We supply handling units to builders of packing lines, who fit them at the end of their own lines. Edible-oil packers now ask them for a four-axis palletizing robot arm with a gripper for cartons.

1. We need 400 a year.
2. It carries 180 kg at the tool face, gripper included, out to 3 m from the swing axis.
3. Speeds: swing 110°/s, each arm 100°/s, turning the load 280°/s.
4. It takes single cartons and rows of up to four. A carton is 280 x 240 mm in plan, 310 to 360 mm high and weighs 25 kg. The taped tops can't carry that weight. On the pallet the cartons stand without gaps, and they may drop 30 mm at most.
5. Cartons arrive on 50 mm rollers at 100 mm pitch. The gaps between the rollers are open toward the robot.
6. Pallets are 150 mm high and stacks reach 2 m. Rows lie up to 2.5 m from the swing axis, anywhere round the robot.
7. The load stays level throughout, also during an emergency stop.
8. The tool face repeats within ±0.5 mm.
9. Line builders also fit grippers of their own, so the tool face follows ISO 9409-1-125-6-M10.
10. A separate cabinet with a 400 V three-phase supply drives the motors. Air comes at 6 bar. Everything plugs in at the robot's foot.
11. If power or air fails, the arm stays up and the cartons stay held. An overrun may spoil only pieces that can be renewed on site.
12. The whole weighs no more than 1,700 kg and stands on a floor area of 1.2 m square.
13. It works among carton dust and spilt oil.
14. The maker is a machine works that buys its castings. It has no press or moulding dies, and a small crew assembles under one crane.

# The design

**1. What the stack and the reach ask**

- The fingers' underside lies 629 mm below the tool face. The lowest layer therefore puts the face 0.78 m above the floor. To pass over its neighbours, the top layer needs about 2.65 m.
- Standing on the floor, the arm would lift the face to 650 + 1,250 + 1,320 sin 25° − 202 = 2,256 mm at most. So it gets a welded stand 800 mm high.
- Arms of 1,250 and 1,320 mm, with 250 mm offsets at shoulder and wrist, reach 3,009 mm. There the lower arm leans 77° and the forearm dips 12°. At 2.66 m height the face still reaches 2.57 m.

**2. Keeping cartons level without a motor**

- A driven tilt axis would add a motor and reducer at the far end, and its control would have to keep the load level during a stop.
- Two parallelograms do it by geometry. The lower rod keeps the elbow bracket level, and the upper rod passes that on to the wrist.
- The load's moment at the wrist is 180 x 9.81 x 0.25 = 441 N m, plus up to 650 N m from an off-centre load. The upper rod's lever shrinks to 128 mm with the forearm 25° up, so the load puts 1,091 / 0.128 = 8.5 kN on the rod.
- Both rods are I-sections of ductile iron, 46 mm wide. Each eye has two opposed 32008 tapered bearings, and shims set their preload.

**3. Carrying the arm's weight at the shoulder**

- The payload alone asks 180 x 9.81 x 2.51 = 4.4 kN m. With the links I estimate 10.3 kN m.
- A counterweight that takes 4 kN m at 0.6 m would weigh 680 kg and break the mass limit. A 35 kN nitrogen spring at 114 mm gives the same 4.0 kN m.
- The remaining 6.3 kN m is above the reducer's rated 4.9 but about half its peak of 12.25. At the motor it is 6,300 / 192.75 = 33 N m, or 41 at 80 % efficiency, against 35 rated. So the motor too can lift there only briefly.
- The spring pushes 161 mm beside the reducer's main bearings and tilts them with 5.6 kN m, of 11 allowed.

**4. Four drives**

| Axis | Ratio | Motor speed at full axis speed | Load against drive |
|---|---|---|---|
| Swing | 178:1 | 3,260 rpm | payload inertia 180 x 3² = 1,620 kg m²; reducer 3,136 N m rated, 7,840 peak |
| Shoulder | 192.75:1 | 3,210 rpm | 6.3 kN m; 4.9 rated, 12.25 peak |
| Elbow | 192.75:1 | 3,210 rpm | payload 2.3 kN m, about 3.4 with the links; 4.9 rated |
| Flange | 81:1 | 3,780 rpm | cartons 32 kg m²; 740 N m rated |

- All motors allow 4,000 rpm. Axes 1 to 3 share one 5.5 kW type.
- An elbow motor down at the shoulder would need a crank and a third linkage. I put it at the elbow and accept about 1.1 kN m more at the shoulder (89 kg x 9.81 x 1.22 m).
- The cycloidal reducers' own main bearings carry the links.

**5. Lifting from below**

- Suction would hang the weight on the taped tops, and side clamps find no gap on the pallet. So eleven fingers at 100 mm pitch pass between the rollers.
- A padded plate clamps the cartons from above. Over the pallet the fork withdraws 300 mm under a fixed stripper.
- Two 40 mm cylinders give 1,250 N at 5 bar, or about 310 N a carton. With friction of 0.3 below and 0.6 above, an end carton is held with 0.3 x (310 + 245) + 0.6 x 310 = 352 N. Swinging at full speed and reach asks 25 x 1.92² x 3.5 = 323 N, and I allow 340. Turning the row at 280°/s asks 25 x 4.89² x 0.62 = 370 N, more than is held.
- The fork's 50 mm cylinder pushes it back with 980 N at 5 bar. Dragging the fingers from under 100 kg takes about 290 N.

**6. Running past the end**

- A fixed swing stop would cost part of the full circle. A dog on the turret instead throws a lever between two cheeks, and the stop comes at ±182°.
- Shoulder and elbow have one-shot steel buffers. The shoulder's absorb 0.9 x 220 kN x 25 mm = 4.95 kJ, of which 4.1 are needed. The elbow's absorb 1.5 kJ, of which 1.2 are needed.
- The forearm's slope depends on both arms, and a hard stop there would load the levelling rods. A cam at the wrist opens the safety circuit instead.

**7. Cables through a turning base**

- The base harness rises through the hollow first reducer and twists along 520 mm, which makes about 350° a metre. Its cables bear 400.
- The arm harness plugs into the turret and lies in open clamps, so it can be changed without threading it through a hole.
- Power, signals and air plug into a panel at the foot.

**8. Making 400 a year**

- *Large links:* sand castings need only patterns and core boxes, and they join bores, lugs and hollow limbs in one piece. Turret, arms, bracket and rods are ductile iron; base and motor cups are grey iron. They ask for draft, core openings and machining stock.
- *Wrist body:* cast in A356 aluminium, because its weight hangs at the end of the arm.
- *Pins, shaft and spring bushes:* turned from 42CrMo4, with ground seats.
- *Stand and fork:* laser-cut plate and sawn tube, welded. The base's seats and the guide blocks' seats are milled after welding.
- *Gripper frame:* sawn aluminium profile.
- *Bought:* motors, reducers, bearings, seals, nitrogen spring, buffers, guides, pneumatics and connectors.

**9. Building it under one crane**

1. Weld and machine the stand, then bolt on the base with its cable tube and stop lever.
2. Put the first reducer into the turret, lower the turret, and fit motor and cable guard.
3. Fit the shoulder reducer, buffers, lower arm, cup and motor.
4. Pin the nitrogen spring uncharged and screw on the levelling post.
5. Hang the forearm with its reducer and fit its motor.
6. Pin the bench-built wrist into the fork, then fit rods and bracket.
7. Bolt on the gripper, lay harnesses and hoses, and close the covers.
8. Grease the reducers, charge the spring and set the zeros with a pin gauge.

For service, each reducer has a nipple, a vent and an outlet plug. The encoders' backup cells lie behind a hatch in the panel. Threads for hoist rings serve base, turret and both arms.

**10. Against the brief**

- *Volume:* the processes suit 400 a year without dies.
- *180 kg at 3 m:* reach met, 3,009 mm. The load is within the shoulder reducer's peak there, but above the ratings of reducer and motor, so the longest stay there has to be worked out before release, and life and heating are to be tested.
- *Speeds:* swing and flange met by ratio, though with cartons not both at once in the same direction. The arms' are to be tested: lifting the full load at full reach and 100°/s asks 6.3 kN m x 1.75 rad/s / 0.8 = 14 kW of a 5.5 kW motor, which it can give only briefly. Its maker's curve must show 41 N m at 3,210 rpm, or a stronger motor must go in. At full reach the swing needs over a second to reach full speed at rated torque.
- *Cartons:* heights met, as pad and fingers open from 299 to 374 mm. The drop is met, with 15 mm of finger plus a few millimetres of clearance. The grip at 5 bar, 352 N, is too thin against the swing's 340 and short of the flange's 370, so a safe hold is missed; the grip is to be tested, also on oily cartons. Before release the press cylinders must grow from 40 to 63 mm and press on a firmer pad, so that 780 N a carton holds with 0.3 x (780 + 245) + 0.6 x 780 = 776 N, over twice the 370. Swing and flange together can ask 25 x (1.92² x 3 + 6.81² x 0.62) = 995 N, so the controller must limit their combined speed. The cylinders' pressure must fall with shorter rows, as a single carton would take all 4 x 780 x 6 / 5 = 3,740 N at 6 bar, and fork and press plate must bear that within a gripper of 180 - 100 = 80 kg; I estimate that it weighs about as much already, so other parts must get lighter. Which ones, and how the larger cylinders fit in, has to be worked out.
- *Rollers:* met in width, with 20 mm fingers in 50 mm gaps. The stripper stands only 5 mm above the fingers, so where rollers run on under it, the fingers must enter less than 5 mm below the rollers' tops; to be tested. If that is too tight, the stripper must sit higher.
- *Stack:* met, also over neighbouring cartons, as the face reaches 2.57 m at the top and 2.9 m at the lowest layer, against 2.5. The swing covers ±180°.
- *Level load:* met by the linkage.
- *±0.5 mm:* to be tested.
- *Tool face:* met, with six M10 on 125 mm and an 80 mm pilot.
- *Supplies:* met, with everything plugged in at the foot.
- *Power or air failure:* brakes hold the arm and pilot check valves hold the cartons; to be tested. The motor's maker must first confirm that the shoulder's brake holds 33 N m.
- *Overrun:* lever and buffers are renewed after a hit. But the swing has no buffer, and the payload alone brings 0.5 x 1,620 x 1.92² = 3.0 kJ. Whether the lever takes that and spares base and reducer has to be worked out; if not, it needs a buffer too. The slope switch stops a jogged arm, but not a runaway at full speed, so that case is missed. The motors therefore carry safety-rated encoders. Before release the drives must watch slope and speed with them and brake before the links can meet; the distance has to be worked out and may cost speed near the range's ends.
- *Mass:* estimated at 1,480 kg; met, to be weighed.
- *Floor area:* met, 1.0 m square over the feet.
- *Dust and oil:* lip seals, O-rings and gaskets protect the arm's joints and the base, but the gripper's guides lie open and still need a cover; to be tested.

Other trade-offs:

- At full reach the controller holds the swing to its reducer's rated 3,136 N m. The shoulder's bearings then bear 5.6 + 2.8 = 8.4 kN m of the 11 allowed; at peak torque they would bear 5.6 + 7.0 = 12.6.
- This gripper's hoses halve the flange's ±360°.
- The two carton sensors look 290 mm to either side of the middle, so they miss one or two cartons held there. Before release two more must look close to either side of the middle, each sharing an outer one's socket, as the valve island's six are taken. Their place has to be worked out, as the press cylinders' feet and the hoses fill the room there.
- The reducers' carrier bolt patterns must be confirmed with the supplier.
- None of the changes named here as due before release is in the model yet: it still has the 40 mm press cylinders with the softer pad, the gripper not yet lightened and only two carton sensors.

design.py (build123d, millimetres) builds the pieces and their assembly, and ends with product, the parts list, where each made piece names the folder of its shop programs. Its other words: bodies: what moves as one, the first standing still; joins: how the copies of a body hold; joints: a tree, each at 0 in the pose drawn; stops: copies that meet at the end of a range; loops: pins that close a linkage; couples: gears, screws, belts and cables; followers: pushed along until they touch; order: each copy with the way it comes from, and how far; show: about six seconds of the product at work; stands: false if it is held, hung or bolted down; mounted: what a wall, door or bench holds; pushed: stays until it is moved on; carries: the load of its use; yearly: how many are made in a year; spec: the ratings, loads, sizes and flows of such a product; drives: what moves each axis; tools: tool points with their payload; unit: two parts of one bought reducer or screw; harnesses: wires and cables with their ends, holds and runs, cut to length. Part 1 of 5:

FILE: design.py
"""Four-axis palletizing robot, 180 kg and 3 m of reach, on its stand, with a fork gripper for cartons.

Each link is built about its own pivot: x forward, y along the pivot toward the robot's left, z up.
"""
import math
from collections import namedtuple
from functools import cache

from build123d import *


# ---------------------------------------------------------------- axes and pose
STAND_H = 800
SHOULDER = Vector(250, 0, 650)       # from axis 1 and the base's underside
ARM_L, FOREARM_L = 1250, 1320
REAR_LEVER = Vector(-400, 0, 190)    # short side of the lower parallelogram
FRONT_LEVER = Vector(275, 0, 270)    # short side of the upper parallelogram
FLANGE = Vector(250, 0, -202)        # tool face, from the wrist pivot
SWING, LEAN, DIP = -124, 10, 48.5    # turret from the base's front, lower arm from upright, forearm below level

# ---------------------------------------------------------------- foundry and fasteners
DRAFT, STOCK = 1.5, 4
SLIP, TIGHT, SEATED = 0.04, 0.02, 0.04   # clearance of a pilot; interference of a bearing on its journal (m6) and in its housing (P7)
SQUEEZE, GROOVE_W = 0.8, 4               # depth of an O-ring's recess, as a part of its cord; width of a face groove for a cord of 3
PITCH = {3: 0.5, 4: 0.7, 5: 0.8, 6: 1, 8: 1.25, 10: 1.5, 12: 1.75, 16: 2, 20: 2.5}
CLEAR = {3: 3.4, 4: 4.5, 5: 5.5, 6: 6.6, 8: 9, 10: 11, 12: 13.5, 16: 17.5, 20: 22}
HEAD = {3: (5.5, 2.5), 4: (7, 3), 5: (8.5, 4), 6: (10, 5), 8: (13, 6), 10: (16, 8), 12: (18, 10), 16: (24, 14), 20: (30, 17)}
PLUGS = {8: (1, 8, 4), 14: (1.5, 10, 7)}   # DIN 906 grease plugs: pitch, length and key
GASKET_T, GASKET_GAP = 2, 1.6              # flat rubber seals, free and fitted
X, Y, Z, O = Vector(1, 0, 0), Vector(0, 1, 0), Vector(0, 0, 1), Vector(0, 0, 0)


def polar(r, angle):
    return r * math.cos(math.radians(angle)), r * math.sin(math.radians(angle))


def circle(d, count, start=0):
    return [polar(d / 2, start + 360 * k / count) for k in range(count)]


def grid(w, h):
    return [(a * w / 2, b * h / 2) for a in (-1, 1) for b in (-1, 1)]


def pair(w):
    return [(-w / 2, 0), (w / 2, 0)]


def from_below(pattern):
    return [(a, -b) for a, b in pattern]


# ---------------------------------------------------------------- stand and base
STAND_W, TUBE, TUBE_WALL, STAND_TOP_T, STAND_FOOT_T, STAND_FOOT_W, LOW_RAIL_Z = 900, 100, 8, 25, 15, 200, 125
STAND_SEAT = 2                                         # depth of the seats that are milled into the welded stand
LOCATORS, LOCATOR_D, LOCATOR_H, LOCATOR_SHANK = [(-215, -215), (215, 215)], 16, 13, 12   # DIN 6321 pins, one round and one flatted
FOOT_W, FOOT_T, DRUM_R, BASE_H, BASE_WALL = 630, 36, 264, 244, 18
ANCHORS, BASE_BOLTS = grid(150, 150), grid(550, 420) + grid(420, 550)
BOX_X, BOX_W, BOX_H = -390, 330, 180                   # connector box
PANEL_Z, PANEL_W, PANEL_H, PANEL_T = 92, 310, 156, 4
PANEL_BOLTS = grid(292, 138) + [(0, -69), (0, 69)]
BASE_CLAMP = Vector(-160, 0, 68)
# The first axis's stop is a lever that the turret's dog throws from cheek to cheek, so that it stops the turret 2 degrees past each half turn.
LEVER_PIVOT, LEVER_L, LEVER_W, LEVER_T, LEVER_SWING, LEVER_CHEEK_Z = Vector(0, 302, 74), 234, 56, 25, 20, 190
LEVER_PIN_D, LEVER_PIN_L, LEVER_PIN_SUNK, DOG_W, DOG_R = 25, 40, 14, 50, 332
# Threads for swivel hoist rings, which are taken off for work: four M20 in the foot lift the folded robot, three M16 the turret, two M12 each arm
HOIST = {12: (32, 21), 16: (38, 26), 20: (50, 39)}   # seat and depth
ZERO_D, ZERO_R = 8, 168   # a gauge's pins enter a reamed hole in each of two links when their axis stands at zero

# ---------------------------------------------------------------- reducers
# Cycloidal two-stage units; z runs from the output face into the unit. Arm and wrist units are ordered with through-bolted carriers.
# In class 12.9 the case screws hold 30 kN m at shoulder and elbow, and 4.7 kN m at the wrist. The carriers' bolt patterns are estimates
Reducer = namedtuple("Reducer", "flange_d pilot_d carrier_d bore length flange case_m case_bolts out_m out_bolts crank_r sun_d ratio")


def groups(d, spread):
    """Bolts in three groups, through the carrier's posts between the crankshafts."""
    return [polar(d / 2, 120 * k + 60 + a) for k in range(3) for a in spread]


RV1 = Reducer(440, 390, 320, 138, 135, (40, 75), 12, circle(416, 16, 11.25), 16, groups(250, (-18, -6, 6, 18)), 112, 152, 35.61)   # RV-320C size
RV2 = Reducer(325, 284, 236, 64, 137, (85, 115), 12, circle(305, 24, 7.5), 16, groups(190, (-25.5, -8.5, 8.5, 25.5)) + groups(132, [0]), 62, 40, 192.75)   # RV-500N size
RV4 = Reducer(189, 160, 132, 38, 74, (30, 52), 8, circle(175, 16, 11.25), 8, groups(96, (-27, -9, 9, 27)), 32, 24, 81)   # RV-80N size
OUTPUT_RINGS = {"Arm": 214, "Wrist": 112}   # O-rings in face grooves outside the carriers' screws, so that the pilots bear over their whole depth
RV1_Z = 175          # output face on the base
OUT_Y = 100          # output faces of shoulder and elbow
RV4_Z = -172
LEDGE_Y = OUT_Y - RV2.flange[0]
MOTOR_Y = -85
CUP_L = OUT_Y - RV2.flange[1] - MOTOR_Y

# ---------------------------------------------------------------- servo motors
Motor = namedtuple("Motor", "frame corner length cap_d cap_l spigot spigot_l ring shaft_d shaft_l key bolt_m bolts socket")
BIG = Motor(180, 14, 255, 112, 40, 114.3, 4, 130, 35, 79, (10, 8, 50), 12, circle(200, 4, 45), 23)   # 180 frame
SMALL = Motor(130, 10, 160, 76, 28, 110, 6, 118, 22, 50, (6, 6, 28), 8, circle(145, 4, 45), 17)      # 130 frame

# ---------------------------------------------------------------- turret
TURRET_Z, DECK_Z, GEAR_ROOM_Z, NECK_Z = RV1_Z + RV1.flange[1], 370, 348, 392
MODULE, PINION_TEETH, WHEEL_TEETH, WHEEL_Z, WHEEL_W = 2.5, 24, 120, 318, 24
MOTOR1_ANGLE = -108
MOTOR1 = Vector(*polar(MODULE * (PINION_TEETH + WHEEL_TEETH) / 2, MOTOR1_ANGLE), 440)
TUBE_D, TUBE_BORE = 100, 90                                                   # cable tube
GUARD_W, GUARD_WALL, GUARD_L, GUARD_FOOT_T, GUARD_LID_T, GUARD_BOLTS = 110, 3, 180, 6, 8, grid(52, 138)
BARREL_R, BARREL_BORE_R, BARREL_Y, ARM_Y = 183, 170, 83, 88
SPRING_TAIL = Vector(-165, 0, 555)   # on the turret
SPRING_EYE = Vector(114, 0, -17)     # on the lower arm
SPRING_Y, SPRING_BOSS_Y, POCKET_Y, CHEEK_Y, PIN_HEAD_Y, PIN_FLOOR_Y, FORK_Y = 194, 174, 142, 268, 292, 145, 300
SPRING_BOSS_R, SPRING_BORE, SPRING_PIN_BOLTS = 38, 50, pair(64)
POST_FOOT = Vector(-170, 0, 610)
POST_BOLTS, POST_DOWELS, POST_FOOT_T = grid(84, 96), [(0, -48), (0, 48)], 22
GLAND = Vector(-55, FORK_Y - 2, 436)
GLAND_BOLTS, CHEEK_HOLE_D = grid(52, 52), 48
GUARD_HOLE_D, GUARD_GLAND_W, GUARD_GLAND_BOLTS = 86, 102, circle(118, 2, 135)   # the harness goes down it with its plugs on
PEDESTAL_CLAMP, DECK_CLAMP = Vector(-90, 104, 545), Vector(85, -190, 408)
SPARE_SEAT, SPARE_BOLTS = Vector(-254, FORK_Y - 2, 500), [(0, -18), (0, 18)]   # screws shut two threads for the user's fittings

# ---------------------------------------------------------------- arms
ARM_MID, ARM_WALL, FOREARM_WALL, HEAD_R = 140, 10, 8, 160
# along, rear, front, right, left, rear-left chamfer
ARM_ROWS = [(-88, -10, 166, 94, 305, 96), (-50, -66, 178, 94, 314, 120), (20, -115, 183, 94, 316, 145), (110, -148, 164, 94, 312, 138),
            (200, -138, 134, 90, 296, 88), (300, -118, 112, 56, 264, 52), (420, -108, 102, 30, 244, 32), (700, -105, 100, 24, 236, 30),
            (880, -105, 100, 34, 234, 30), (980, -105, 106, 68, 232, 44), (1060, -108, 124, 92, 230, 56), (1140, -124, 138, 94, 226, 56),
            (1230, -140, 146, 94, 222, 52)]
# along, underside, top, right, left, corner radius
FOREARM_ROWS = [(20, -140, 178, -64, 77, 20), (150, -84, 186, -66, 72, 20), (300, -24, 184, -68, 64, 18), (500, -10, 174, -68, 66, 18),
                (900, 2, 140, -64, 70, 18), (1100, -2, 106, -62, 74, 16), (1200, -20, 88, -68, 84, 14), (1320, -52, 52, -86, 90, 12)]
ARM_CLAMPS, TIE_MOUNT = [Vector(-5, 302, 205), Vector(0, 241, 915)], Vector(-54, 239, 710)
FOREARM_CLAMPS = [Vector(430, -74, 130), Vector(700, -73, 95), Vector(1010, -69, 70)]
SADDLE_CLAMP = Vector(80, 210, 216)
LEAN_RANGE, BETWEEN_RANGE = (-40, 85), (25, 155)   # of the lower arm from upright, and between the two arms
# A peg of the lower arm meets a crash buffer face-on and crushes it against a lug of the barrel, at a steady force (90 % of the rated); it is then renewed.
# With full load, full speed, the rotor and gravity, the shoulder's take 4.1 kJ forward and stop it at 90.8 degrees, and 2.1 kJ backward at -43.2;
# the elbow's take 1.2 kJ and stop it at 21.3 and 158.7. Pegs and lugs bear 170 MPa, and links and balancer stay clear
Stop = namedtuple("Stop", "r y d h kn stroke peg half turns rim")   # the buffer's place, sizes and rating; the peg's angle, half width and travel in degrees; the lug's rim left of the buffer
SHOULDER_STOP = Stop(224, 24, 70, 50, 220, 25, 84, 11, [-a for a in LEAN_RANGE[::-1]], 4)
ELBOW_STOP = Stop(214, 14, 50, 30, 110, 15, 254, 10, [a - 90 for a in BETWEEN_RANGE], 0)   # its lugs end flush, as the lower rod passes there
BUFFER_STUD, OVERRUN = 16, 0.5
# The forearm's slope depends on both axes, and any hard stop of it would load the levelling rods. So a cam at the wrist opens the stop circuit
# half a degree beyond this range, and the brakes halt a jogged arm within one more. The links meet only 3 degrees beyond it downward, and 5 upward
DIP_RANGE = (-25, 105)
JOURNAL_Y, JOURNAL_D, JOURNAL_FLANGE_D, JOURNAL_FLANGE_T = 155, 70, 240, 20
JOURNAL_BOLTS = circle(212, 12, 15)
HUB_Y, HUB_R, HUB_LAND_D, HUB_BOLTS = (178, 262), 74, 85, circle(128, 6)
FORK_GAP, FORK_W, WRIST_BOSS_R, WRIST_CAP_BOLTS = 104, 196, 60, circle(98, 6)

# ---------------------------------------------------------------- levelling rods and their pivots
Bearing = namedtuple("Bearing", "bore outer width")
ROD_BEARING, WRIST_BEARING, HUB_BEARING = Bearing(40, 68, 19), Bearing(50, 80, 20), Bearing(70, 110, 25)   # ISO 355: 32008, 32010, 32014
GEAR_BEARING, SPRING_BEARING = Bearing(120, 150, 16), Bearing(40, 62, 28)                                  # ISO 15: 61824; ISO 12240-1: GE 40
GEAR_SEAT_D, WAVE_H = GEAR_BEARING.outer + 0.02, 3   # H7: the outer rings slide, and a wave spring loads the upper one
EYE_R, EYE_LONG, EYE_SHORT, LUG_W, LUG_GAP, SEAL_W, LAND_D = 46, 54, 30, 72, 3, 8, 52
LUG_CORE_D, EYE_CORE_D, FORK_CORE_D, HUB_CORE_D = 32, 58, 70, 100
EYE_W, EYE_SEAT, HUB_RING_Y = EYE_LONG + EYE_SHORT, 28, 214   # a rod's bearings lie 28 behind its faces
# The two cups of a pair share one bore, which is finished right through, and bear on retaining rings in DIN 472 grooves
Ring = namedtuple("Ring", "bore groove t slot wall")
ROD_RING, HUB_RING = Ring(68, 71, 2.5, 2.65, 5.5), Ring(110, 114, 4, 4.15, 7)
LOWER_ROD_Y, UPPER_ROD_Y = 68, 112
CAP_BOLTS, CAP_T, CAP_SPIGOT = circle(25, 4, 45), 7, 10
PIVOT_SHIM_T, WRIST_SHIM_T = 1, 0.5          # nominal; the fitter picks the thickness that gives the bearings their preload
POST_LUG_Y, REAR_LUG_Y = (LOWER_ROD_Y + side * (EYE_SHORT + LUG_GAP) for side in (-1, 1))
HORN_Y, FRONT_LUG_Y = (UPPER_ROD_Y + side * (EYE_LONG + LUG_GAP) for side in (-1, 1))

# ---------------------------------------------------------------- wrist
# Under the full load, 650 N m off the axis, the deck bears 34 MPa beside the motor's window.
WRIST_DECK_Z, WRIST_DECK_T, WRIST_DECK_R, WRIST_LUG_W, WRIST_BORE = -66, 44, 108, 96, 52
WRIST_CUP_D, WRIST_PILOT, WRIST_DOWELS = 196, 5, circle(175, 2, 90)   # the cup is centred in the deck, and two dowels in slip holes set its angle and back up the screws' grip
DECK_BOLTS, CUP_BOLTS = ([p for k, p in enumerate(RV4.case_bolts) if k % 4 in ks] for ks in ((0, 3), (1, 2)))   # those under the motor's corners end in the cup
NOSE = Vector(366, 0, WRIST_DECK_Z - WRIST_PILOT)
NOSE_BOLTS = [(0, -25), (0, 25)]
TOOL_BOLTS, TOOL_DOWEL = circle(125, 6, 30), circle(125, 1)   # ISO 9409-1-125-6-M10


# ================================================================ modelling helpers
def plane(at, out):
    """The plane at a point that looks along out; its x runs along the link's x where it can."""
    out = Vector(out)
    return Plane(at, x_dir=X if abs(out.X) < 1e-6 else Y if abs(out.Y) < 1e-6 else Z, z_dir=out)


def spots(at, out, pattern):
    return [plane(at, out).from_local_coords((a, b, 0)) for a, b in pattern]


def radial(angle):
    return Vector(math.cos(math.radians(angle)), 0, math.sin(math.radians(angle)))


def outline(corners):
    """A closed outline through corners (x, y) or (x, y, radius)."""
    points, ends, edges = [Vector(c[0], c[1]) for c in corners], [], []
    for k, p in enumerate(points):
        a, b = (points[k - 1] - p).normalized(), (points[(k + 1) % len(points)] - p).normalized()
        r, half = corners[k][2] if len(corners[k]) > 2 else 0, math.radians(a.get_angle(b)) / 2
        ends.append((p + a * (r / math.tan(half)), p + (a + b).normalized() * (r / math.sin(half) - r), p + b * (r / math.tan(half))) if r else (p,))
    for here, there in zip(ends, ends[1:] + ends[:1]):
        if len(here) == 3:
            edges.append(Edge.make_three_point_arc(*here))
        edges.append(Edge.make_line(here[-1], there[0]))
    return Wire(edges)


def belt(wheels):
    """The outline that a belt takes anticlockwise round circles (x, y, radius); a negative radius is a hollow."""
    normals, edges = [], []
    for (x0, y0, r0), (x1, y1, r1) in zip(wheels, wheels[1:] + wheels[:1]):
        normals.append(math.degrees(math.atan2(y1 - y0, x1 - x0) - math.acos((r0 - r1) / math.hypot(x1 - x0, y1 - y0))))
    on = lambda wheel, angle: Vector(wheel[0], wheel[1]) + Vector(*polar(wheel[2], angle))
    for k, wheel in enumerate(wheels):
        a, b = normals[k - 1], normals[k]
        turn = (b - a) % 360 if wheel[2] > 0 else -((a - b) % 360)
        edges += [Edge.make_three_point_arc(on(wheel, a), on(wheel, a + turn / 2), on(wheel, b)),
                  Edge.make_line(on(wheel, b), on(wheels[(k + 1) % len(wheels)], b))]
    return Wire(edges)


def turned(profile, at=O, axis=Z):
    """A profile of (radius, height[, fillet]) revolved about an axis."""
    with BuildPart() as body:
        revolve(Plane.XZ * Face(outline(profile)), Axis.Z)
    return plane(at, axis) * body.part.solid()


def drum(d, h0, h1, at=O, axis=Z, bore=0):
    return turned([(bore / 2, h0), (d / 2, h0), (d / 2, h1), (bore / 2, h1)], at, axis)


def block(x0, x1, y0, y1, z0, z1, r=0):
    box = Solid.make_box(x1 - x0, y1 - y0, z1 - z0, Plane((x0, y0, z0)))
    return box.fillet(r, box.edges()) if r else box


def oblong(w, h, r=0):
    return outline([(-w / 2, -h / 2, r), (w / 2, -h / 2, r), (w / 2, h / 2, r), (-w / 2, h / 2, r)])


def upright(x0, x1, z0, z1, r):
    return Pos((x0 + x1) / 2, (z0 + z1) / 2) * oblong(x1 - x0, z1 - z0, r)


def prism(wire, h0, h1, at=O, axis=Z):
    return plane(at, axis) * Solid.extrude(Pos(0, 0, h0) * Face(wire), Z * (h1 - h0))


def lean(height):
    return abs(height) * math.tan(math.radians(DRAFT))


def boss(r, h0, h1, mid, at=O, axis=Y, edge=4):
    """A cast round boss with draft both ways from the parting at mid."""
    waist = [(r, mid)] if h0 < mid < h1 else []
    return turned([(0, h0), (r - lean(h0 - mid), h0, edge), *waist, (r - lean(h1 - mid), h1, edge), (0, h1)], at, axis)


def pad(wire, at, out, high, edge=3, taper=2):
    """A cast pad or pocket: the outline at a point, drawn along out with draft, its far edges rounded."""
    with BuildPart() as body:
        extrude(Face(wire), high, dir=Z, taper=taper)
        if edge:
            fillet(body.faces().sort_by(Axis.Z)[-1].edges(), edge)
    return plane(at, out) * body.part.solid()


def side_pad(wire, y0, y1, edge=3, taper=DRAFT):
    """The same for an outline in x and z, drawn from y0 to y1."""
    shape = pad(wire, O, -Y, abs(y1 - y0), edge, taper)
    return Pos(0, y0, 0) * (shape.mirror(Plane.XZ) if y1 > y0 else shape)


def slab(wire, y0, y1, mid, edge=5):
    """A cast plate with an outline in x and z, with draft both ways from the parting at mid."""
    return side_pad(wire, mid, y0, edge).fuse(side_pad(wire, mid, y1, edge))


def evenly(rows, count):
    """Rows at even steps, on curves that pass through the given ones and never overshoot them."""
    steps = [b[0] - a[0] for a, b in zip(rows, rows[1:])]
    rates = [[(v - u) / h for u, v in zip(a, b)] for a, b, h in zip(rows, rows[1:], steps)]
    slopes = [rates[0], *([2 * p * q / (p + q) if p * q > 0 else 0 for p, q in zip(a, b)] for a, b in zip(rates, rates[1:])), rates[-1]]
    out = []
    for i in range(count):
        s, k = i * sum(steps) / (count - 1), 0
        while k < len(steps) - 1 and s > steps[k]:
            s, k = s - steps[k], k + 1
        t, h = s / steps[k], steps[k]
        out.append([(1 + 2 * t) * (1 - t) ** 2 * a + t * (1 - t) ** 2 * h * p + t * t * (3 - 2 * t) * b + t * t * (t - 1) * h * q
                    for a, b, p, q in zip(rows[k], rows[k + 1], slopes[k], slopes[k + 1])])
    return out


def round_section(a0, a1, y0, y1, r, mid, wall):
    """A box section with round corners and draft from the parting."""
    mid = (y0 + y1) / 2 if mid is None else mid
    a0, a1, y0, y1, r = a0 + wall, a1 - wall, y0 + wall, y1 - wall, max(r - wall, 5)
    low, high = 1.4 * lean(y0 - mid), 1.4 * lean(y1 - mid)
    return [(a1, mid), (a1 - high, y1, r), (a0 + high, y1, r), (a0, mid), (a0 + low, y0, r), (a1 - low, y0, r)]


def chamfered_section(a0, a1, y0, y1, back, mid, wall):
    """The lower arm's section: two broad chamfers on the left, round corners on the right."""
    a0, a1, y0, y1, back, front = a0 + wall, a1 - wall, y0 + wall, y1 - wall, back - 0.6 * wall, 28 - 0.6 * wall
    low, high = 1.4 * lean(y0 - mid), 1.4 * lean(y1 - mid)
    return [(a1, mid), (a1 - high, y1 - front, 12), (a1 - high - front, y1, 12), (a0 + high + back, y1, 12), (a0 + high, y1 - back, 12),
            (a0, mid), (a0 + low, y0, 20 - wall), (a1 - low, y0, 20 - wall)]


def beam(rows, along, mid, section=round_section, wall=0, span=(-1e4, 1e4), count=24):
    """A limb lofted along x or z through its rows; with a wall, the room inside it."""
    across = X if along == Z else Z
    return Solid.make_loft([Plane(along * row[0], x_dir=across, z_dir=across.cross(Y)) * outline(section(*row[1:], mid, wall))
                            for row in evenly(rows, count) if span[0] <= row[0] <= span[1]])


# ---------------------------------------------------------------- machined features
# A Seat is round and a Flat has an outline; both are cut down to their floor at "at" from "high" above it.
# cored: what is open already. mouth: the height of a fit's mouth, which has a lead-in. band: the width of a Flat that is a frame.
# beyond: how far the finishing cut runs on past the floor, through a bore in line. A Mouth is the lead-in at the far end of such a bore.
Seat = namedtuple("Seat", "what at out d high cored mouth beyond", defaults=(0, 0, 0))
Mouth = namedtuple("Mouth", "what at out d")
RingSlot = namedtuple("RingSlot", "what at out ring")
Flat = namedtuple("Flat", "what at out w h high corner band", defaults=(0, 0))
Holes = namedtuple("Holes", "what at out pattern d depth kind fine", defaults=("drilled", 0))
Groove = namedtuple("Groove", "what at out bore high")
Undercut = namedtuple("Undercut", "what start d z0 z1")   # plunged on the lathe from the diameter "start" to d, outside or in a bore
LEAD_IN, MILL_R = 0.8, 10


def flat_corners(cut):
    w, h, c = cut.w / 2, cut.h / 2, cut.corner
    if not c:
        return [(w, -h), (w, h), (-w, h), (-w, -h)]
    return [(w, c - h), (w, h - c), (w - c, h), (c - w, h), (-w, h - c), (-w, c - h), (c - w, -h), (w - c, -h)]


def pitch_of(cut):
    return cut.fine or PITCH[cut.d]


def drill_d(cut):
    return round(cut.d - pitch_of(cut) + 0.001, 1) if cut.kind == "tapped" else cut.d - 0.2 * (cut.kind == "reamed")


def drilled_depth(cut):
    return cut.depth + (3 * pitch_of(cut) if cut.kind == "tapped" else 2 * (cut.kind == "reamed"))


def removed(cut):
    """The room that a machined feature takes."""
    if isinstance(cut, Flat):
        return [prism(outline([(*p, MILL_R) for p in flat_corners(cut)]), 0, cut.high, cut.at, cut.out)]
    if isinstance(cut, Groove):
        return [drum(cut.bore + 2 * GROOVE_W, 0, cut.high + 0.5, cut.at, cut.out, cut.bore)]
    if isinstance(cut, RingSlot):
        return [drum(cut.ring.groove, 0, cut.ring.slot, cut.at, cut.out)]
    if isinstance(cut, Undercut):
        return [drum(cut.d, cut.z0, cut.z1) if cut.d > cut.start else drum(cut.start + 1, cut.z0, cut.z1, bore=cut.d)]
    r = cut.d / 2
    if isinstance(cut, Mouth):
        return [turned([(0, -LEAD_IN - 1), (r - 1, -LEAD_IN - 1), (r + LEAD_IN + 0.2, 0.2), (0, 0.2)], cut.at, cut.out)]
    if isinstance(cut, Seat):
        lead = [(r, cut.mouth - LEAD_IN), (r + LEAD_IN + 0.2, cut.mouth + 0.2), (0, cut.mouth + 0.2)] if cut.mouth else [(r, cut.high), (0, cut.high)]
        return [turned([(0, -cut.beyond), (r, -cut.beyond), *lead], cut.at, cut.out)]
    core = drill_d(cut) / 2
    end, point = drilled_depth(cut), 0 if cut.kind == "flat" else core * math.tan(math.radians(31 if cut.kind in ("reamed", "pilot") else 20))
    step = [(core, -end), (core, -cut.depth)] if core < r else []
    return [turned([(0, -end - point), *step, (r, -cut.depth), (r, 0.5), (0, 0.5)], p, cut.out) for p in spots(cut.at, cut.out, cut.pattern)]


def machine(cuts):
    """Takes machined features out of the part that is being built."""
    if cuts:
        add([room for cut in cuts for room in removed(cut)], mode=Mode.SUBTRACT, clean=False)


def threads(cuts):
    return [{"male": False, "d": c.d, "pitch": pitch_of(c), "from": list(p), "to": list(p - c.out * c.depth)}
            for c in cuts if isinstance(c, Holes) and c.kind == "tapped" for p in spots(c.at, c.out, c.pattern)]


# ---------------------------------------------------------------- features that several castings share
CLAMP_BOLT_W, CLAMP_H = 56, 28      # conduit clamp: screw spacing, and height of its middle


def clamp_bolts(crosswise):
    return [(b, a) if crosswise else (a, b) for a, b in pair(CLAMP_BOLT_W)]


def clamp_pad(at, out, deep, crosswise=False, stock=3):
    w, h = 80 + 2 * lean(deep), 32 + 2 * lean(deep)
    return pad(oblong(h, w, 9) if crosswise else oblong(w, h, 9), at - out * deep, out, deep + stock, 2)


def clamp_cuts(at, out, crosswise=False):
    return [Flat("clamp pad", at, out, *((40, 86) if crosswise else (86, 40)), 5), Holes("clamp screws", at, out, clamp_bolts(crosswise), 6, 12, "tapped")]


def hoist_cuts(at, out, m, pattern=((0, 0),), sink=3):
    seat, depth = HOIST[m]
    return [Holes("hoist ring seats", at + out * sink, out, pattern, seat, sink, "flat"), Holes("hoist rings", at, out, pattern, m, depth, "tapped")]


def hoist_pad(at, out):
    return turned([(0, -12), (30, -12), (20, 2, 2), (0, 2)], at, out)


def hoist_back(at, out, reach, left=22):
    """The rib inside a limb's wall that takes a hoist ring's thread."""
    return prism(Pos(at.X, at.Z) * oblong(*((76, 44) if out.X else (44, 76)), 12), -at.Y - left, reach - at.Y, O, -Y)


def grease_port(at, out, pattern, depth):
    """For a nipple or a vent plug on a reducer's motor side."""
    return Holes("grease ports", at, out, pattern, 8, depth, "tapped", PLUGS[8][0])


def grease_outlet(at, out, depth):
    """From a reducer's output side, so that new grease drives the old through discs and cranks."""
    return [Holes("grease outlet", at, out, [(0, 0)], 12, depth, "pilot"), Holes("outlet plug", at, out, [(0, 0)], 14, 15, "tapped", PLUGS[14][0])]


def lug(at, y0, mid):
    return boss(EYE_R, y0 - 3, y0 + LUG_W + 3, mid, at)


def eye_core(at, d, y0, y1):
    """The core of a hole along y, with a print at each end."""
    return turned([(0, y0 - 34), (d / 2 - 2, y0 - 34), (d / 2, y0), (d / 2, y1), (d / 2 - 2, y1 + 34), (0, y1 + 34)], at, Y)


def core_hole(at, out, d):
    """The print that holds a limb's core through its wall."""
    return boss(d / 2 + 2, 0, 160, 0, at, out)


def lug_core(at, y0):
    return eye_core(at, LUG_CORE_D, y0, y0 + LUG_W)


def lug_cuts(at, face, way):
    """A lug that carries a rod's pin; way points from its face toward the rod."""
    out, back = Y * way, at + Y * (face - way * LUG_W)
    return [Seat("lug face", at + Y * face, out, 2 * EYE_R + 6, 6), Seat("pin bore", back, out, ROD_BEARING.bore, LUG_W, LUG_CORE_D, LUG_W),
            Seat("lug back", back, -out, 2 * EYE_R + 6, 6), Seat("cap recess", back + out * (CAP_SPIGOT + 1), -out, LAND_D + 1, CAP_SPIGOT + 1)]


def paired_seats(at, y0, y1, ring, cored, slots):
    """One bore for two opposed bearings, finished from the left in one cut, and the grooves of its rings."""
    return [Seat("both bearing seats", at + Y * (y0 - 1), Y, ring.bore - SEATED, y1 - y0 + 1, cored, y1 - y0 + 1), Mouth("bearing seat", at + Y * y0, -Y, ring.bore - SEATED),
            *(RingSlot("ring groove", at + Y * y, Y, ring) for y in slots)]


def buffer_seats(stop):
    """For each buffer of a barrel: its foot, the way it faces, and the way out from the barrel."""
    angles = [(stop.peg + turn + side * (stop.half + OVERRUN), side) for side, turn in zip((-1, 1), stop.turns)]
    return [(radial(a) * stop.r + radial(a + 90 * side) * stop.h + Y * stop.y, radial(a - 90 * side), radial(a)) for a, side in angles]


def buffer_lugs(at, mid, stop):
    half, heel, root, lugs = stop.d / 2 + 4, stop.h + 1.5 * stop.d, BARREL_R - 6, []
    corners = [(math.sqrt(root ** 2 - stop.h ** 2), stop.h - 3, 0), (stop.r + half, stop.h - 3, 6), (stop.r + half, stop.h + 0.6 * stop.d, 16), (math.sqrt(root ** 2 - heel ** 2), heel, 0)]
    for foot, out, away in buffer_seats(stop):
        rim = outline([((away * u - out * v).X, (away * u - out * v).Z, r) for u, v, r in corners])
        lugs.append(slab(rim, stop.y - half - 4, stop.y + stop.d / 2 + stop.rim, mid, 0) - drum(240, 0, 10, foot, out))
    return [Pos(at) * shape for shape in lugs]


def stop_peg(at, stop):
    """Its flanks are radial, so that they meet the buffers flat."""
    slope = math.tan(math.radians(stop.half))
    rim = outline([(u, side * u * slope, 10) for side in (-1, 1) for u in (stop.r + side * stop.d / 2, stop.r - side * stop.d / 2)])
    return Pos(at) * side_pad(Rot(0, 0, stop.peg) * rim, 116, stop.y - stop.d / 2, 4)


def barrel_core(at, y0=-150, y1=150):
    pilot, relief = RV2.pilot_d / 2, 2 if at == SHOULDER else 16
    return turned([(0, y0), (BARREL_BORE_R - 2, y0), (BARREL_BORE_R, -72), (BARREL_BORE_R, LEDGE_Y - STOCK, 2), (pilot - STOCK, LEDGE_Y - STOCK), (pilot - STOCK, LEDGE_Y + 32),
                   (pilot + 1, LEDGE_Y + 38), (pilot + relief, LEDGE_Y + 42), (pilot + relief, BARREL_Y), (pilot + relief - 2, y1), (0, y1)], at, Y)


def relief(at, profile, start, end):
    """Room for a levelling rod: a profile of (radius, y[, fillet]) swept round a pivot between two angles."""
    return Solid.revolve(Plane(at, x_dir=radial(end), z_dir=radial(end).cross(Y)) * Face(outline(profile)), end - start, Axis(at, Y))


def zero_hole(at, out, depth=12):
    return Holes("zero hole", at, out, [(0, 0)], ZERO_D, depth, "reamed")


def barrel_cuts(at, stop, zero):
    ledge = at + Y * LEDGE_Y
    return [Seat("reducer ledge", ledge, -Y, RV2.flange_d + 3, STOCK + 1, RV2.pilot_d - 2 * STOCK),
            Seat("reducer pilot", ledge + Y * 39, -Y, RV2.pilot_d, 39, RV2.pilot_d - 2 * STOCK, 39),
            Holes("reducer screws", ledge, -Y, RV2.case_bolts, RV2.case_m, 26, "tapped"), zero_hole(at + zero * ZERO_R + Y * BARREL_Y, Y),
            *(Holes("buffer stud", at + foot, out, [(0, 0)], 12, BUFFER_STUD + 3, "tapped") for foot, out, _ in buffer_seats(stop))]


def recess_d(bore, cord):
    return round(bore + 2.6 * cord, 1)


def ring_recess(face, out, bore, cord, cored):
    """The recess of an O-ring that a flat face squeezes by a fifth."""
    return Seat("O-ring recess", face - out * (SQUEEZE * cord), out, recess_d(bore, cord), SQUEEZE * cord + 0.5, cored)


def face_groove(face, out, bore):
    return Groove("O-ring groove", face - out * (3 * SQUEEZE), out, bore, 3 * SQUEEZE)


def motor_seat(face, cored):
    return [Seat("motor pilot", face - Z * 6, Z, BIG.spigot, 6, cored, 6), face_groove(face, Z, BIG.ring)]


def spring_pin_cuts(at, cheek):
    """The bore of a gas spring pin, in line through the cheek and into the boss behind it; its floor places the spring's bearing."""
    head, deep, drilled = at + Y * PIN_HEAD_Y, PIN_HEAD_Y - PIN_FLOOR_Y, SPRING_BORE - 5
    return [Holes("pin pilot", at + Y * (cheek + 7), Y, [(0, 0)], drilled, cheek + 7 - PIN_FLOOR_Y, "pilot"), Seat("pin head recess", head, Y, 82, cheek - PIN_HEAD_Y + 7),
            Seat("pin bore", head - Y * deep, Y, SPRING_BORE, deep, drilled, deep), Holes("pin screws", head, Y, SPRING_PIN_BOLTS, 6, 14, "tapped")]


# ================================================================ base
BASE_MID, BASE_RELIEF, BASE_PADS = 12, 6, grid(464, 464)   # it stands on four pads
BASE_COVER_D, BASE_COVER_T, BASE_COVER_Z, BASE_COVER_BOLTS = 536, 2, 10, circle(516, 16, 11.25)   # shuts the electrical room from below
BASE_OUTLET, OUTLET_R, OUTLET_STEP_R, OUTLET_Z = Vector(*polar(1, 25)), 62, 154, RV1_Z - 18   # the way out for the first reducer's grease
BASE_RING_D = 167                                          # keeps the grease from the carrier's screw holes


LEVER_SLOT = ((LEVER_CHEEK_Z - LEVER_PIVOT.Z) * math.sin(math.radians(LEVER_SWING)) + LEVER_W / 2) / math.cos(math.radians(LEVER_SWING))


def lever_cheek(side, wall=0):
    """One of the two hollow buttresses between which the stop lever swings; with a wall, the room inside it."""
    spread = (LEVER_CHEEK_Z - BASE_MID) * math.tan(math.radians(1.2))
    x0, x1, y = LEVER_SLOT - spread + wall, 150 - 0.8 * wall, LEVER_PIVOT.Y + LEVER_T + 8 - wall
    rim = outline([(side * a, b, 6) for a, b in ((x0, 150), (x1 + 40, 150), (x1, y), (x0, y))])
    return pad(rim, Z * (BASE_MID + wall), Z, LEVER_CHEEK_Z - BASE_MID - 2.4 * wall, 5 if wall else 0, 1.2)


@cache
def base_skin():
    with BuildPart() as skin:
        foot = oblong(FOOT_W, FOOT_W, 110)
        add(pad(foot, Z * BASE_MID, Z, FOOT_T - BASE_MID, 6))
        add([pad(foot, Z * BASE_MID, -Z, BASE_MID - BASE_RELIEF, 0), *(boss(66, -STOCK, BASE_MID, BASE_MID, Vector(*p), Z, 2) for p in BASE_PADS)])
        add(turned([(0, 20), (DRUM_R + 24, 20), (DRUM_R + 24, FOOT_T - 2), (DRUM_R + 3, FOOT_T + 2, 16), (DRUM_R - 2, BASE_H + STOCK, 7), (234, BASE_H + STOCK, 3),
                    (231, RV1_Z - 5, 8), (176, RV1_Z - 5, 4), (174, RV1_Z + 6, 2), (157, RV1_Z + 6), (156, RV1_Z + 3), (0, RV1_Z + 3)]))
        box, middle = oblong(150, BOX_W, 16), Vector(BOX_X - STOCK + 74, 0, BASE_MID)
        add(pad(box, middle, Z, BOX_H - BASE_MID, 8, 1.2))
        add(pad(box, middle, -Z, BASE_MID - BASE_RELIEF, 0))
        add(pad(oblong(110, BOX_W - 6, 10), Vector(-235, 0, 20), Z, BOX_H - 23, 6, 1.2) - drum(490, 0, 300))
        add([lever_cheek(side) - drum(490, 0, 300) for side in (-1, 1)])
        add([pad(oblong(w, 60, 8), Vector(0, LEVER_PIVOT.Y + proud - 30, 20), Z, high, 4, 1.2) for w, proud, high in ((52, -1, 84), (40, 4.5, 70))])
    return skin.part


def base_core():
    """The room under the deck and in the connector box, with its window, ribs, clamp boss and the cover's sill."""
    with BuildPart() as core:
        add(turned([(0, -60), (DRUM_R - BASE_WALL - 2, -60), (DRUM_R - BASE_WALL, BASE_RELIEF), (DRUM_R - BASE_WALL - 4, RV1_Z - 32, 14), (46, RV1_Z - 32), (46, RV1_Z + 50), (0, RV1_Z + 50)]))
        add(block(BOX_X + 20, -150, -BOX_W / 2 + 22, BOX_W / 2 - 22, 16, BOX_H - 20, 8))
        add(prism(oblong(PANEL_W - 40, PANEL_H - 38, 10), -60, 30, Vector(BOX_X, 0, PANEL_Z), X))
        add([lever_cheek(side, BASE_WALL) - drum(2 * DRUM_R, RV1_Z - 34, 300) for side in (-1, 1)])
        for angle in (0, 90, 135, 225, 270):
            rib = prism(outline([(92, 150), (92, 132), (260, 40), (260, 150)]), -8, 8, O, -Y)
            add(rib.rotate(Axis.Z, angle), mode=Mode.SUBTRACT)
        add([clamp_pad(BASE_CLAMP, -Z, 96, True), drum(BASE_COVER_D + 10, BASE_MID, 28, bore=2 * (DRUM_R - BASE_WALL) + 1)], mode=Mode.SUBTRACT)
    return core.part


BASE_CUTS = [
    *(Seat("seating pad", Vector(*p), -Z, 136, STOCK) for p in BASE_PADS),
    Holes("locating pins", Z * -STOCK, -Z, from_below(LOCATORS), LOCATOR_D, STOCK + LOCATOR_H + 2, "reamed"),
    Seat("cover seat", Z * BASE_COVER_Z, -Z, BASE_COVER_D + 4, BASE_COVER_Z + STOCK, 2 * (DRUM_R - BASE_WALL) - 2),
    Holes("cover screws", Z * BASE_COVER_Z, -Z, BASE_COVER_BOLTS, 5, 10, "tapped"),
    Holes("screw seats", Z * (RV1_Z - 33), -Z, RV1.out_bolts, 25, 3, "flat"),
    Seat("tube flange seat", Z * (RV1_Z - 30), -Z, 146, 3, 92),
    ring_recess(Z * (RV1_Z - 30), -Z, TUBE_D, 3, 92),
    Holes("tube screws", Z * (RV1_Z - 30), -Z, circle(122, 4, 45), 6, 14, "tapped"),
    *clamp_cuts(BASE_CLAMP, -Z, True),
    Seat("rim", Z * BASE_H, Z, 2 * DRUM_R + 2, STOCK + 2, 470),
    Seat("reducer seat", Z * RV1_Z, Z, RV1.carrier_d, 6, 92, 6),
    ring_recess(Z * RV1_Z, Z, BASE_RING_D - 2, 3, 92),   # this ring lies against its outer wall
    Seat("tube bore", Z * (RV1_Z - 31), Z, TUBE_D, 31, 92, 31 - 3 * SQUEEZE),
    Holes("reducer screws", Z * RV1_Z, Z, RV1.out_bolts, CLEAR[16], 31),
    Holes("bolt seats", Z * (FOOT_T + 1), Z, BASE_BOLTS, 40, 7, "flat"),
    Holes("bolts", Z * (FOOT_T - 6), Z, BASE_BOLTS, CLEAR[20], FOOT_T - 4),
    *hoist_cuts(Z * (FOOT_T - 3), Z, 20, grid(514, 514), 4),
    Flat("panel face", Vector(BOX_X, 0, 88), -X, BOX_W + 10, 194, STOCK + 2, 0, 50),
    Holes("panel screws", Vector(BOX_X, 0, PANEL_Z), -X, PANEL_BOLTS, 6, 12, "tapped"),
    Seat("lever land", LEVER_PIVOT, Y, LEVER_W + 2, STOCK),
    Seat("lever pin bore", LEVER_PIVOT - Y * LEVER_PIN_SUNK, Y, LEVER_PIN_D, LEVER_PIN_SUNK, 0, LEVER_PIN_SUNK),
    Holes("lever pin", LEVER_PIVOT - Y * LEVER_PIN_SUNK, Y, [(0, 0)], 20, 31, "tapped"),
    zero_hole(Vector(0, DRUM_R - 1, BASE_H - 16), Y),
    Holes("grease outlet", Z * RV1_Z + BASE_OUTLET * OUTLET_R, Z, [(0, 0)], 10, RV1_Z - OUTLET_Z)]
BASE_DRAIN = [*grease_outlet(Z * OUTLET_Z + BASE_OUTLET * DRUM_R, BASE_OUTLET, DRUM_R - OUTLET_STEP_R),
              Holes("grease outlet", Z * OUTLET_Z + BASE_OUTLET * OUTLET_STEP_R, BASE_OUTLET, [(0, 0)], 11, OUTLET_STEP_R - OUTLET_R + 3, "pilot")]


def make_base():
    with BuildPart() as base:
        add(base_skin())
        add(base_core(), mode=Mode.SUBTRACT)
        machine(BASE_CUTS + BASE_DRAIN)
    return base.part


# ================================================================ turret
# It is moulded on its side and parts at y = 0, so most of its draft runs from there.
TURRET_RIM_R, DOG_Z, TUBE_SEAL_Z = 259.5, (258, 302), GEAR_ROOM_Z + GEAR_BEARING.width + WAVE_H + 12
TURRET_HOISTS = [SHOULDER + Vector(0, 48, BARREL_R - 3), POST_FOOT + Vector(0, 116, -2)]   # the third lies under the lead clamp
CHEEK_POCKETS, CHEEK_FRONT = [Vector(300, y, 336) for y in (-58, 22)], radial(-32)
TURRET_PORTS = [Vector(105, 165, DECK_Z + 1.5), Vector(60, -118, DECK_Z + 3.5)]   # nipple and vent
CHEEK_ROWS = [(264, 90, 236, -100, 70, 24), (330, 86, 296, -128, 96, 24), (400, 86, 326, -108, 88, 22), (470, 94, 352, -58, 78, 18), (540, 116, 372, -33, 76, 16), (600, 130, 376, -30, 74, 16)]
FORK_CHEEK = [(50, 372, 22), (52, 420, 30), (-50, 480, 66), (-165, 555, 52), (-205, 580, 26), (-264, 508, 30), (-270, 392, -46), (-196, 368, 18)]
PEDESTAL = [(-96, 330), (-96, 614, 14), (-244, 614, 14), (-252, 520, 60), (-222, 330)]
CHEEK_WINDOW = [(115, 380, 16), (288, 380, 16), (306, 457, 16), (119, 457, 16)]
WINDOW_WALL_Y = 36   # inner face of the thick wall round the window, which bears the balancer's thrust


@cache
def turret_skin():
    with BuildPart() as skin:
        add(turned([(0, TURRET_Z - STOCK), (TURRET_RIM_R, TURRET_Z - STOCK), (260, 256), (259, 288, 6), (249, 291, 5), (247, 350, 10), (226, 355, 6), (222, DECK_Z, 6),
                    (86, DECK_Z + 5, 6), (82, NECK_Z, 3), (0, NECK_Z)]))
        add(beam(CHEEK_ROWS, Z, 0, count=10))
        add([boss(BARREL_R, -42, BARREL_Y, 0, SHOULDER, edge=6), *buffer_lugs(SHOULDER, 0, SHOULDER_STOP)])
        add([boss(63, 300, MOTOR1.Z - 20, 300, Vector(MOTOR1.X, MOTOR1.Y), Z),                                 # motor 1 stands on a neck and a square pad
             slab(Pos(MOTOR1.X, MOTOR1.Z - 14) * oblong(188, 39, 4), MOTOR1.Y - 91, MOTOR1.Y + 91, MOTOR1.Y, 1)])
        add(slab(outline([(*p[:2], p[2] if len(p) > 2 else 16) for p in PEDESTAL]), -62, 162, 0, 8))           # carries the post and the spring's pin
        add(side_pad(upright(-211, 61, 336, 390, 18), 0, FORK_Y - 6, 8))                                       # bridge to the outer cheek
        add([slab(belt(FORK_CHEEK), CHEEK_Y, FORK_Y, 284, 5), boss(SPRING_BOSS_R, 150, SPRING_BOSS_Y, 150, SPRING_TAIL)])
        add([side_pad(upright(DECK_CLAMP.X - 42, DECK_CLAMP.X + 42, 330, DECK_CLAMP.Z + 3, 6), MOTOR1.Y + 2, DECK_CLAMP.Y - 21),
             side_pad(upright(215, 285, 258, 298, 10), -1, 82, 6), pad(oblong(160, 34, 9), PEDESTAL_CLAMP - Vector(14, 40, 0), X, 14, 2)])
        flank = [(60, -236, 8), (DOG_W / 2, 4 - LEVER_PIVOT.Y, 16), (DOG_W / 2 - 0.8, -DOG_R, 7)]              # the dog that throws the stop lever
        add(prism(outline([(-x, y, r) for x, y, r in flank] + flank[::-1]), 240, 320) & side_pad(upright(-70, 70, *DOG_Z, 0), -230, -DOG_R - 5, 0))
    return skin.part


def cheek_pockets():
    return [pad(oblong(54, 50, 14), at + CHEEK_FRONT * 10, -CHEEK_FRONT, 30, 8, 5) for at in CHEEK_POCKETS]


def pedestal_core():
    """The pocket in the pedestal's back; the spring pin's boss runs on to its floor."""
    rib = pad(oblong(60, 2 * SPRING_BOSS_R + 50, 12), Vector(-100, PIN_FLOOR_Y + 6, SPRING_TAIL.Z + 22), -X, 104, 8)
    return pad(oblong(184, 200, 20), Vector(-270, 49, 471), X, 154, 10) - rib


def turret_core():
    """The gear room over the first reducer."""
    r = RV1.pilot_d / 2
    return turned([(0, 190), (r - STOCK - 2, 190), (r - STOCK, TURRET_Z + 16), (r + 3, TURRET_Z + 20), (r + 3, 294, 4), (226, 304, 8), (222, 332, 10), (200, GEAR_ROOM_Z - 2, 10),
                   (53, GEAR_ROOM_Z - 2), (51, 430), (0, 430)]).fuse(boss(40, -130, 6, -130, MOTOR1, Z, 0))


def cheek_window():
    return slab(outline(CHEEK_WINDOW), -44, 160, 0, 8)


def cheek_core():
    """The hollow under the shoulder's barrel, and its window."""
    floor, window_wall = block(0, 400, -200, 200, 0, DECK_Z + 8), block(0, 400, WINDOW_WALL_Y, 200, 0, 700)
    hollow = beam(CHEEK_ROWS, Z, 0, wall=18, span=(290, 600), count=10) - [floor, window_wall, drum(2 * BARREL_R - 4, -200, 200, SHOULDER, Y)]
    return hollow + cheek_window()


TURRET_CUTS = [
    *(cut for at in TURRET_HOISTS for cut in hoist_cuts(at, Z, 16, sink=5)),
    Holes("guard screws", Z * NECK_Z, Z, GUARD_BOLTS, 6, 12, "tapped"),
    Flat("motor face", MOTOR1, Z, 210, 183, 6),
    *motor_seat(MOTOR1, 72),
    Holes("motor screws", MOTOR1, Z, BIG.bolts, 12, 21, "tapped"),
    Flat("post seat", POST_FOOT, Z, 176, 150, 5),
    Holes("post screws", POST_FOOT, Z, POST_BOLTS, 12, 22, "tapped"),
    Holes("post dowels", POST_FOOT + Z * 5, Z, POST_DOWELS, 10, 15, "reamed"),
    Flat("clamp pad", DECK_CLAMP, Z, 91, 56, 5), clamp_cuts(DECK_CLAMP, Z)[1], hoist_cuts(DECK_CLAMP, Z, 16)[1], clamp_cuts(PEDESTAL_CLAMP, X)[1],
    *(grease_port(at, Z, [(0, 0)], 30) for at in TURRET_PORTS),
    Seat("reducer face", Z * TURRET_Z, -Z, 524, STOCK + 1, RV1.pilot_d - 14),
    Seat("reducer pilot", Z * (TURRET_Z + 20), -Z, RV1.pilot_d, 20, RV1.pilot_d - 12, 20),
    Holes("reducer screws", Z * TURRET_Z, -Z, RV1.case_bolts, 12, 24, "tapped"),
    Seat("bearing face", Z * GEAR_ROOM_Z, -Z, 184, 3, 104),
    Seat("gear bearing seat", Z * (GEAR_ROOM_Z + GEAR_BEARING.width + WAVE_H), -Z, GEAR_SEAT_D, 19, 104, 19),
    Seat("seal seat", Z * TUBE_SEAL_Z, -Z, 120, 12, 104, 12),
    *barrel_cuts(SHOULDER, SHOULDER_STOP, -Z),
    zero_hole(Vector(0, 260, TURRET_Z + 22), Y),
    Holes("spare screw seats", SPARE_SEAT + Y * 2, Y, SPARE_BOLTS, 14, 2, "flat"),
    Holes("spare screws", SPARE_SEAT, Y, SPARE_BOLTS, 6, 14, "tapped"),
    *spring_pin_cuts(SPRING_TAIL, FORK_Y),
    Flat("socket face", GLAND, Y, 76, 76, 3),
    Seat("socket hole", GLAND + Y * (CHEEK_Y - 1 - GLAND.Y), Y, CHEEK_HOLE_D, GLAND.Y - CHEEK_Y + 2),
    Holes("socket screws", GLAND, Y, GLAND_BOLTS, 6, 12, "tapped")]


def make_turret():
    with BuildPart() as turret:
        add(turret_skin())
        add([turret_core(), cheek_core(), barrel_core(SHOULDER), pedestal_core(), *cheek_pockets()], mode=Mode.SUBTRACT)
        machine(TURRET_CUTS)
    return turret.part


# ================================================================ lower arm
ELBOW = Z * ARM_L
ARM_CORE_HOLES = [(550, 1), (450, -1), (830, -1)]   # height and side
ARM_DIMPLE = Vector(180, 190, 0)
ELBOW_ZERO = radial(140)
ZERO_EARS = [Z * -ZERO_R, ELBOW + ELBOW_ZERO * ZERO_R]
FOOT_R, ARM_HOISTS = 176, [Vector(-120, ARM_MID, 340), Vector(-110, ARM_MID, 760)]
POCKET_TOP, POCKET_COVE = 232, 36   # the cove joins the top of the gas spring's pocket to its floor
ARM_RIB, ARM_RIB_Y = [(-170, 150), (-100, 150), (-88, ARM_HOISTS[0].Z), (-170, ARM_HOISTS[0].Z)], 190   # leads the rear wall's pull past the pocket into the foot
ARM_OUTLETS = [(at + radial(angle) * r + Y * (OUT_Y + 13), radial(angle), r - 38) for at, r, angle in ((O, FOOT_R, 240), (ELBOW, HEAD_R, 120))]   # between the carrier's screws

@cache
def lower_arm_skin():
    with BuildPart() as skin:
        add(beam(ARM_ROWS, Z, ARM_MID, chamfered_section, count=34))
        add(boss(FOOT_R, ARM_Y, 160, ARM_MID, edge=5))
        add(boss(HEAD_R, ARM_Y, 178, ARM_MID, ELBOW, edge=5) - relief(ELBOW, [(143, 80), (170, 80), (170, 138), (144.5, 138, 5)], -2, 94))
        add(turned([(0, 142), (88, 142, 5), (90, 168), (130, 168, 2), (131, 146, 4), (146, 146, 4), (148, 174, 2), (170, 175, 20), (250, 240), (250, 300), (0, 300)], ELBOW, Y),
            mode=Mode.SUBTRACT)   # seat of the elbow journal, and the scoop round it
        add([turned([(0, 70), (116, 70), (114, OUT_Y - 3, 3), (50, OUT_Y - 3, 3), (48, OUT_Y + 12, 5), (0, OUT_Y + 12)], at, Y) for at in (O, ELBOW)], mode=Mode.SUBTRACT)
        add([stop_peg(O, SHOULDER_STOP), stop_peg(ELBOW, ELBOW_STOP), *(boss(15, ARM_Y + 2, POCKET_Y + 4, ARM_MID, at) for at in ZERO_EARS)])
        add([*(clamp_pad(at, Y, 14) for at in ARM_CLAMPS), clamp_pad(TIE_MOUNT, Y, 10, True), *(hoist_pad(at, -X) for at in ARM_HOISTS)])
    return skin.part


def lower_arm_core():
    """The hollow of the arm, and the pocket in its foot where the gas spring swings."""
    with BuildPart() as core:
        with BuildSketch(Plane.XZ.offset(-POCKET_Y)):
            add(Face(outline([(162, -230, 20), (162, 20, 60), (144, 110, 60), (104, POCKET_TOP, 20), (-240, POCKET_TOP, 20), (-240, -230, 20)])))
        extrude(amount=POCKET_Y - CHEEK_Y)
        fillet(core.faces().sort_by(Axis.Y)[-1].edges(), 12)
        add(prism(outline([(POCKET_Y, -240), (FORK_Y, -240), (FORK_Y, POCKET_TOP), (POCKET_Y, POCKET_TOP, POCKET_COVE)]), -250, 250, O, X), mode=Mode.INTERSECT)
        add(boss(SPRING_BOSS_R, 120, SPRING_BOSS_Y, 120, SPRING_EYE), mode=Mode.SUBTRACT)
        hollow = beam(ARM_ROWS, Z, ARM_MID, chamfered_section, ARM_WALL, (185, 1160), 34) - side_pad(outline(ARM_RIB), 30, ARM_RIB_Y, 6)
        add(hollow - turned([(0, 0), (154, 0), (154, 150, 6), (176, 162), (270, 238), (270, 300), (0, 300)], ELBOW, Y))
        add([side_pad(outline([(-70, 150), (170, 150), (170, 270), (-30, 270, 30)]), 30, POCKET_Y, 0),   # solid behind the pegs
             side_pad(outline([(-130, 995), (-10, 995, 30), (20, 1150), (-130, 1150)]), 30, 124, 0),
             hoist_back(ARM_HOISTS[0], -X, 140), hoist_back(ARM_HOISTS[1], -X, 140, left=100)], mode=Mode.SUBTRACT)   # the upper rib runs from wall to wall, so that a riser feeds it
        add(turned([(0, -8), (24, -8, 2), (30, 6), (30, 30), (0, 30)], ARM_DIMPLE, X))
        add([core_hole(Vector(0, ARM_MID, z), Y * side, 68) for z, side in ARM_CORE_HOLES])
    return core.part


def output_cuts(at):
    """Where a reducer's carrier is centred and screwed to the lower arm; the holes are blind, as grease reaches them."""
    return [Seat("case relief", at + Y * (ARM_Y + 5), -Y, RV2.pilot_d + 8, 6, 226), Seat("carrier seat", at + Y * OUT_Y, -Y, RV2.carrier_d, 7, 92, 7), face_groove(at + Y * OUT_Y, -Y, OUTPUT_RINGS["Arm"]),
            Holes("carrier screws", at + Y * OUT_Y, -Y, RV2.out_bolts, RV2.out_m, 27, "tapped")]


LOWER_ARM_CUTS = [
    *output_cuts(O), *output_cuts(ELBOW), *spring_pin_cuts(SPRING_EYE, 316),
    Seat("journal rim", ELBOW + Y * 165, Y, JOURNAL_FLANGE_D + 28, 4, 176),
    Seat("journal seat", ELBOW + Y * JOURNAL_Y, Y, JOURNAL_FLANGE_D, 10, 176, 10),
    Holes("journal screws", ELBOW + Y * JOURNAL_Y, Y, JOURNAL_BOLTS, 10, 19, "tapped"),
    *(zero_hole(at + Y * ARM_Y, -Y, POCKET_Y + 6 - ARM_Y) for at in ZERO_EARS),
    *(cut for at in ARM_CLAMPS for cut in clamp_cuts(at, Y)), *clamp_cuts(TIE_MOUNT, Y, True), *(cut for at in ARM_HOISTS for cut in hoist_cuts(at, -X, 12)),
    *(cut for outlet in ARM_OUTLETS for cut in grease_outlet(*outlet))]


def make_lower_arm():
    with BuildPart() as arm:
        add(lower_arm_skin())
        add(lower_arm_core(), mode=Mode.SUBTRACT)
        machine(LOWER_ARM_CUTS)
    return arm.part


# ================================================================ forearm
WRIST, LABEL_PAD = X * FOREARM_L, Vector(372, 67, 61)   # the casting is fed at the pad of its label
FOREARM_CORE_HOLES = [(Vector(255, 0, 22), 1), (Vector(270, 0, 40), -1), (Vector(860, 0, 62), -1)]
FOREARM_HOISTS, CABLE_POST, CABLE_POST_L = [Vector(190, 0, 188), Vector(570, 0, 176)], Vector(672, 0, 167), 60


@cache
def forearm_skin():
    with BuildPart() as skin:
        add(beam(FOREARM_ROWS, X, 0, count=27))
        add([boss(BARREL_R, -72, BARREL_Y, 0, edge=6) - relief(O, [(167, 42, 5), (190, 42), (190, 90), (165.5, 90)], 170, 272), *buffer_lugs(O, 0, ELBOW_STOP)])
        add(boss(WRIST_BOSS_R + 2, -FORK_W / 2 - 3, FORK_W / 2 + 3, 0, WRIST))
        add([*(clamp_pad(at, -Y, 12, True) for at in FOREARM_CLAMPS), *(hoist_pad(at, Z) for at in (*FOREARM_HOISTS, CABLE_POST))])
        add(pad(oblong(124, 52, 6), LABEL_PAD - Y * 6, Y, 9, 0))
    return skin.part


def forearm_core():
    with BuildPart() as core:
        add(beam(FOREARM_ROWS, X, 0, wall=FOREARM_WALL, span=(110, 1080), count=27))
        add([drum(2 * BARREL_R + 4, -100, 100, O, Y), buffer_lugs(O, 0, ELBOW_STOP)[1]], mode=Mode.SUBTRACT)
        ribs = [hoist_back(at, Z, 90, left=90) for at in FOREARM_HOISTS]   # they run from wall to wall, so that risers feed them
        add([*(clamp_pad(at + Y * 22, Y, 12, True) for at in FOREARM_CLAMPS), *ribs], mode=Mode.SUBTRACT)
        add([core_hole(at, Y * side, 52) for at, side in FOREARM_CORE_HOLES])
    return core.part


def fork_core():
    """The slot in which the wrist swings."""
    return prism(outline([(-130, -110), (110, -110), (110, 170), (-240, 170), (-226, 54, 40), (-115, -6, 30)]), -FORK_GAP / 2, FORK_GAP / 2, WRIST, -Y)


def fork_eye_core():
    return eye_core(WRIST, FORK_CORE_D, -FORK_W / 2, FORK_W / 2)


FORK_CHEEK_W, FORK_BORE = (FORK_W - FORK_GAP) / 2 + 1, WRIST_BEARING.outer - SEATED
FOREARM_CUTS = [
    Flat("label pad", LABEL_PAD, Y, 132, 60, 38), *barrel_cuts(O, ELBOW_STOP, ELBOW_ZERO),
    *(cut for out in (Y, -Y) for cut in (
        Seat("cap face", WRIST + out * (FORK_W / 2), out, 2 * WRIST_BOSS_R + 10, 6),
        Holes("cap screws", WRIST + out * (FORK_W / 2), out, WRIST_CAP_BOLTS, 6, 16, "tapped"))),
    Seat("left cheek, roughed", WRIST + Y * (FORK_GAP / 2 - 1), Y, FORK_BORE - 0.9, FORK_CHEEK_W, FORK_CORE_D), Mouth("wrist bearing seat", WRIST + Y * (FORK_W / 2), Y, FORK_BORE),
    Seat("both wrist bearing seats", WRIST - Y * (FORK_GAP / 2 - 1), -Y, FORK_BORE, FORK_CHEEK_W, FORK_CORE_D, FORK_CHEEK_W, FORK_W - FORK_CHEEK_W + 0.4),
    *(cut for at in FOREARM_CLAMPS for cut in clamp_cuts(at, -Y, True)), *(cut for at in FOREARM_HOISTS for cut in hoist_cuts(at, Z, 12)),
    Holes("cable post seat", CABLE_POST + Z * 3, Z, [(0, 0)], 24, 3, "flat"), Holes("cable post", CABLE_POST, Z, [(0, 0)], 8, 16, "tapped")]


def make_forearm():
    with BuildPart() as arm:
        add(forearm_skin())
        add([forearm_core(), barrel_core(O), fork_core(), fork_eye_core()], mode=Mode.SUBTRACT)
        machine(FOREARM_CUTS)
    return arm.part


# ================================================================ elbow bracket
BRACKET_MID = 208
BRACKET_WEB = [(0, 0, 66), (FRONT_LEVER.X, FRONT_LEVER.Z, 38), (-40, 566, -388), (-140, 140, 42), (-182, -18, -112)]
BRACKET_RECESS = [(70, 84, 16), (205, 212, 9), (-36, 562, -406), (-74, 116, 16), (0, 0, -90)]
BRACKET_TAIL = [(-404, 156, 224, 112, 160, 10), (-330, 140, 212, 126, 174, 10), (-230, 114, 194, 166, 212, 10), (-150, 96, 184, 188, 228, 10), (-70, 86, 160, 190, 226, 10)]
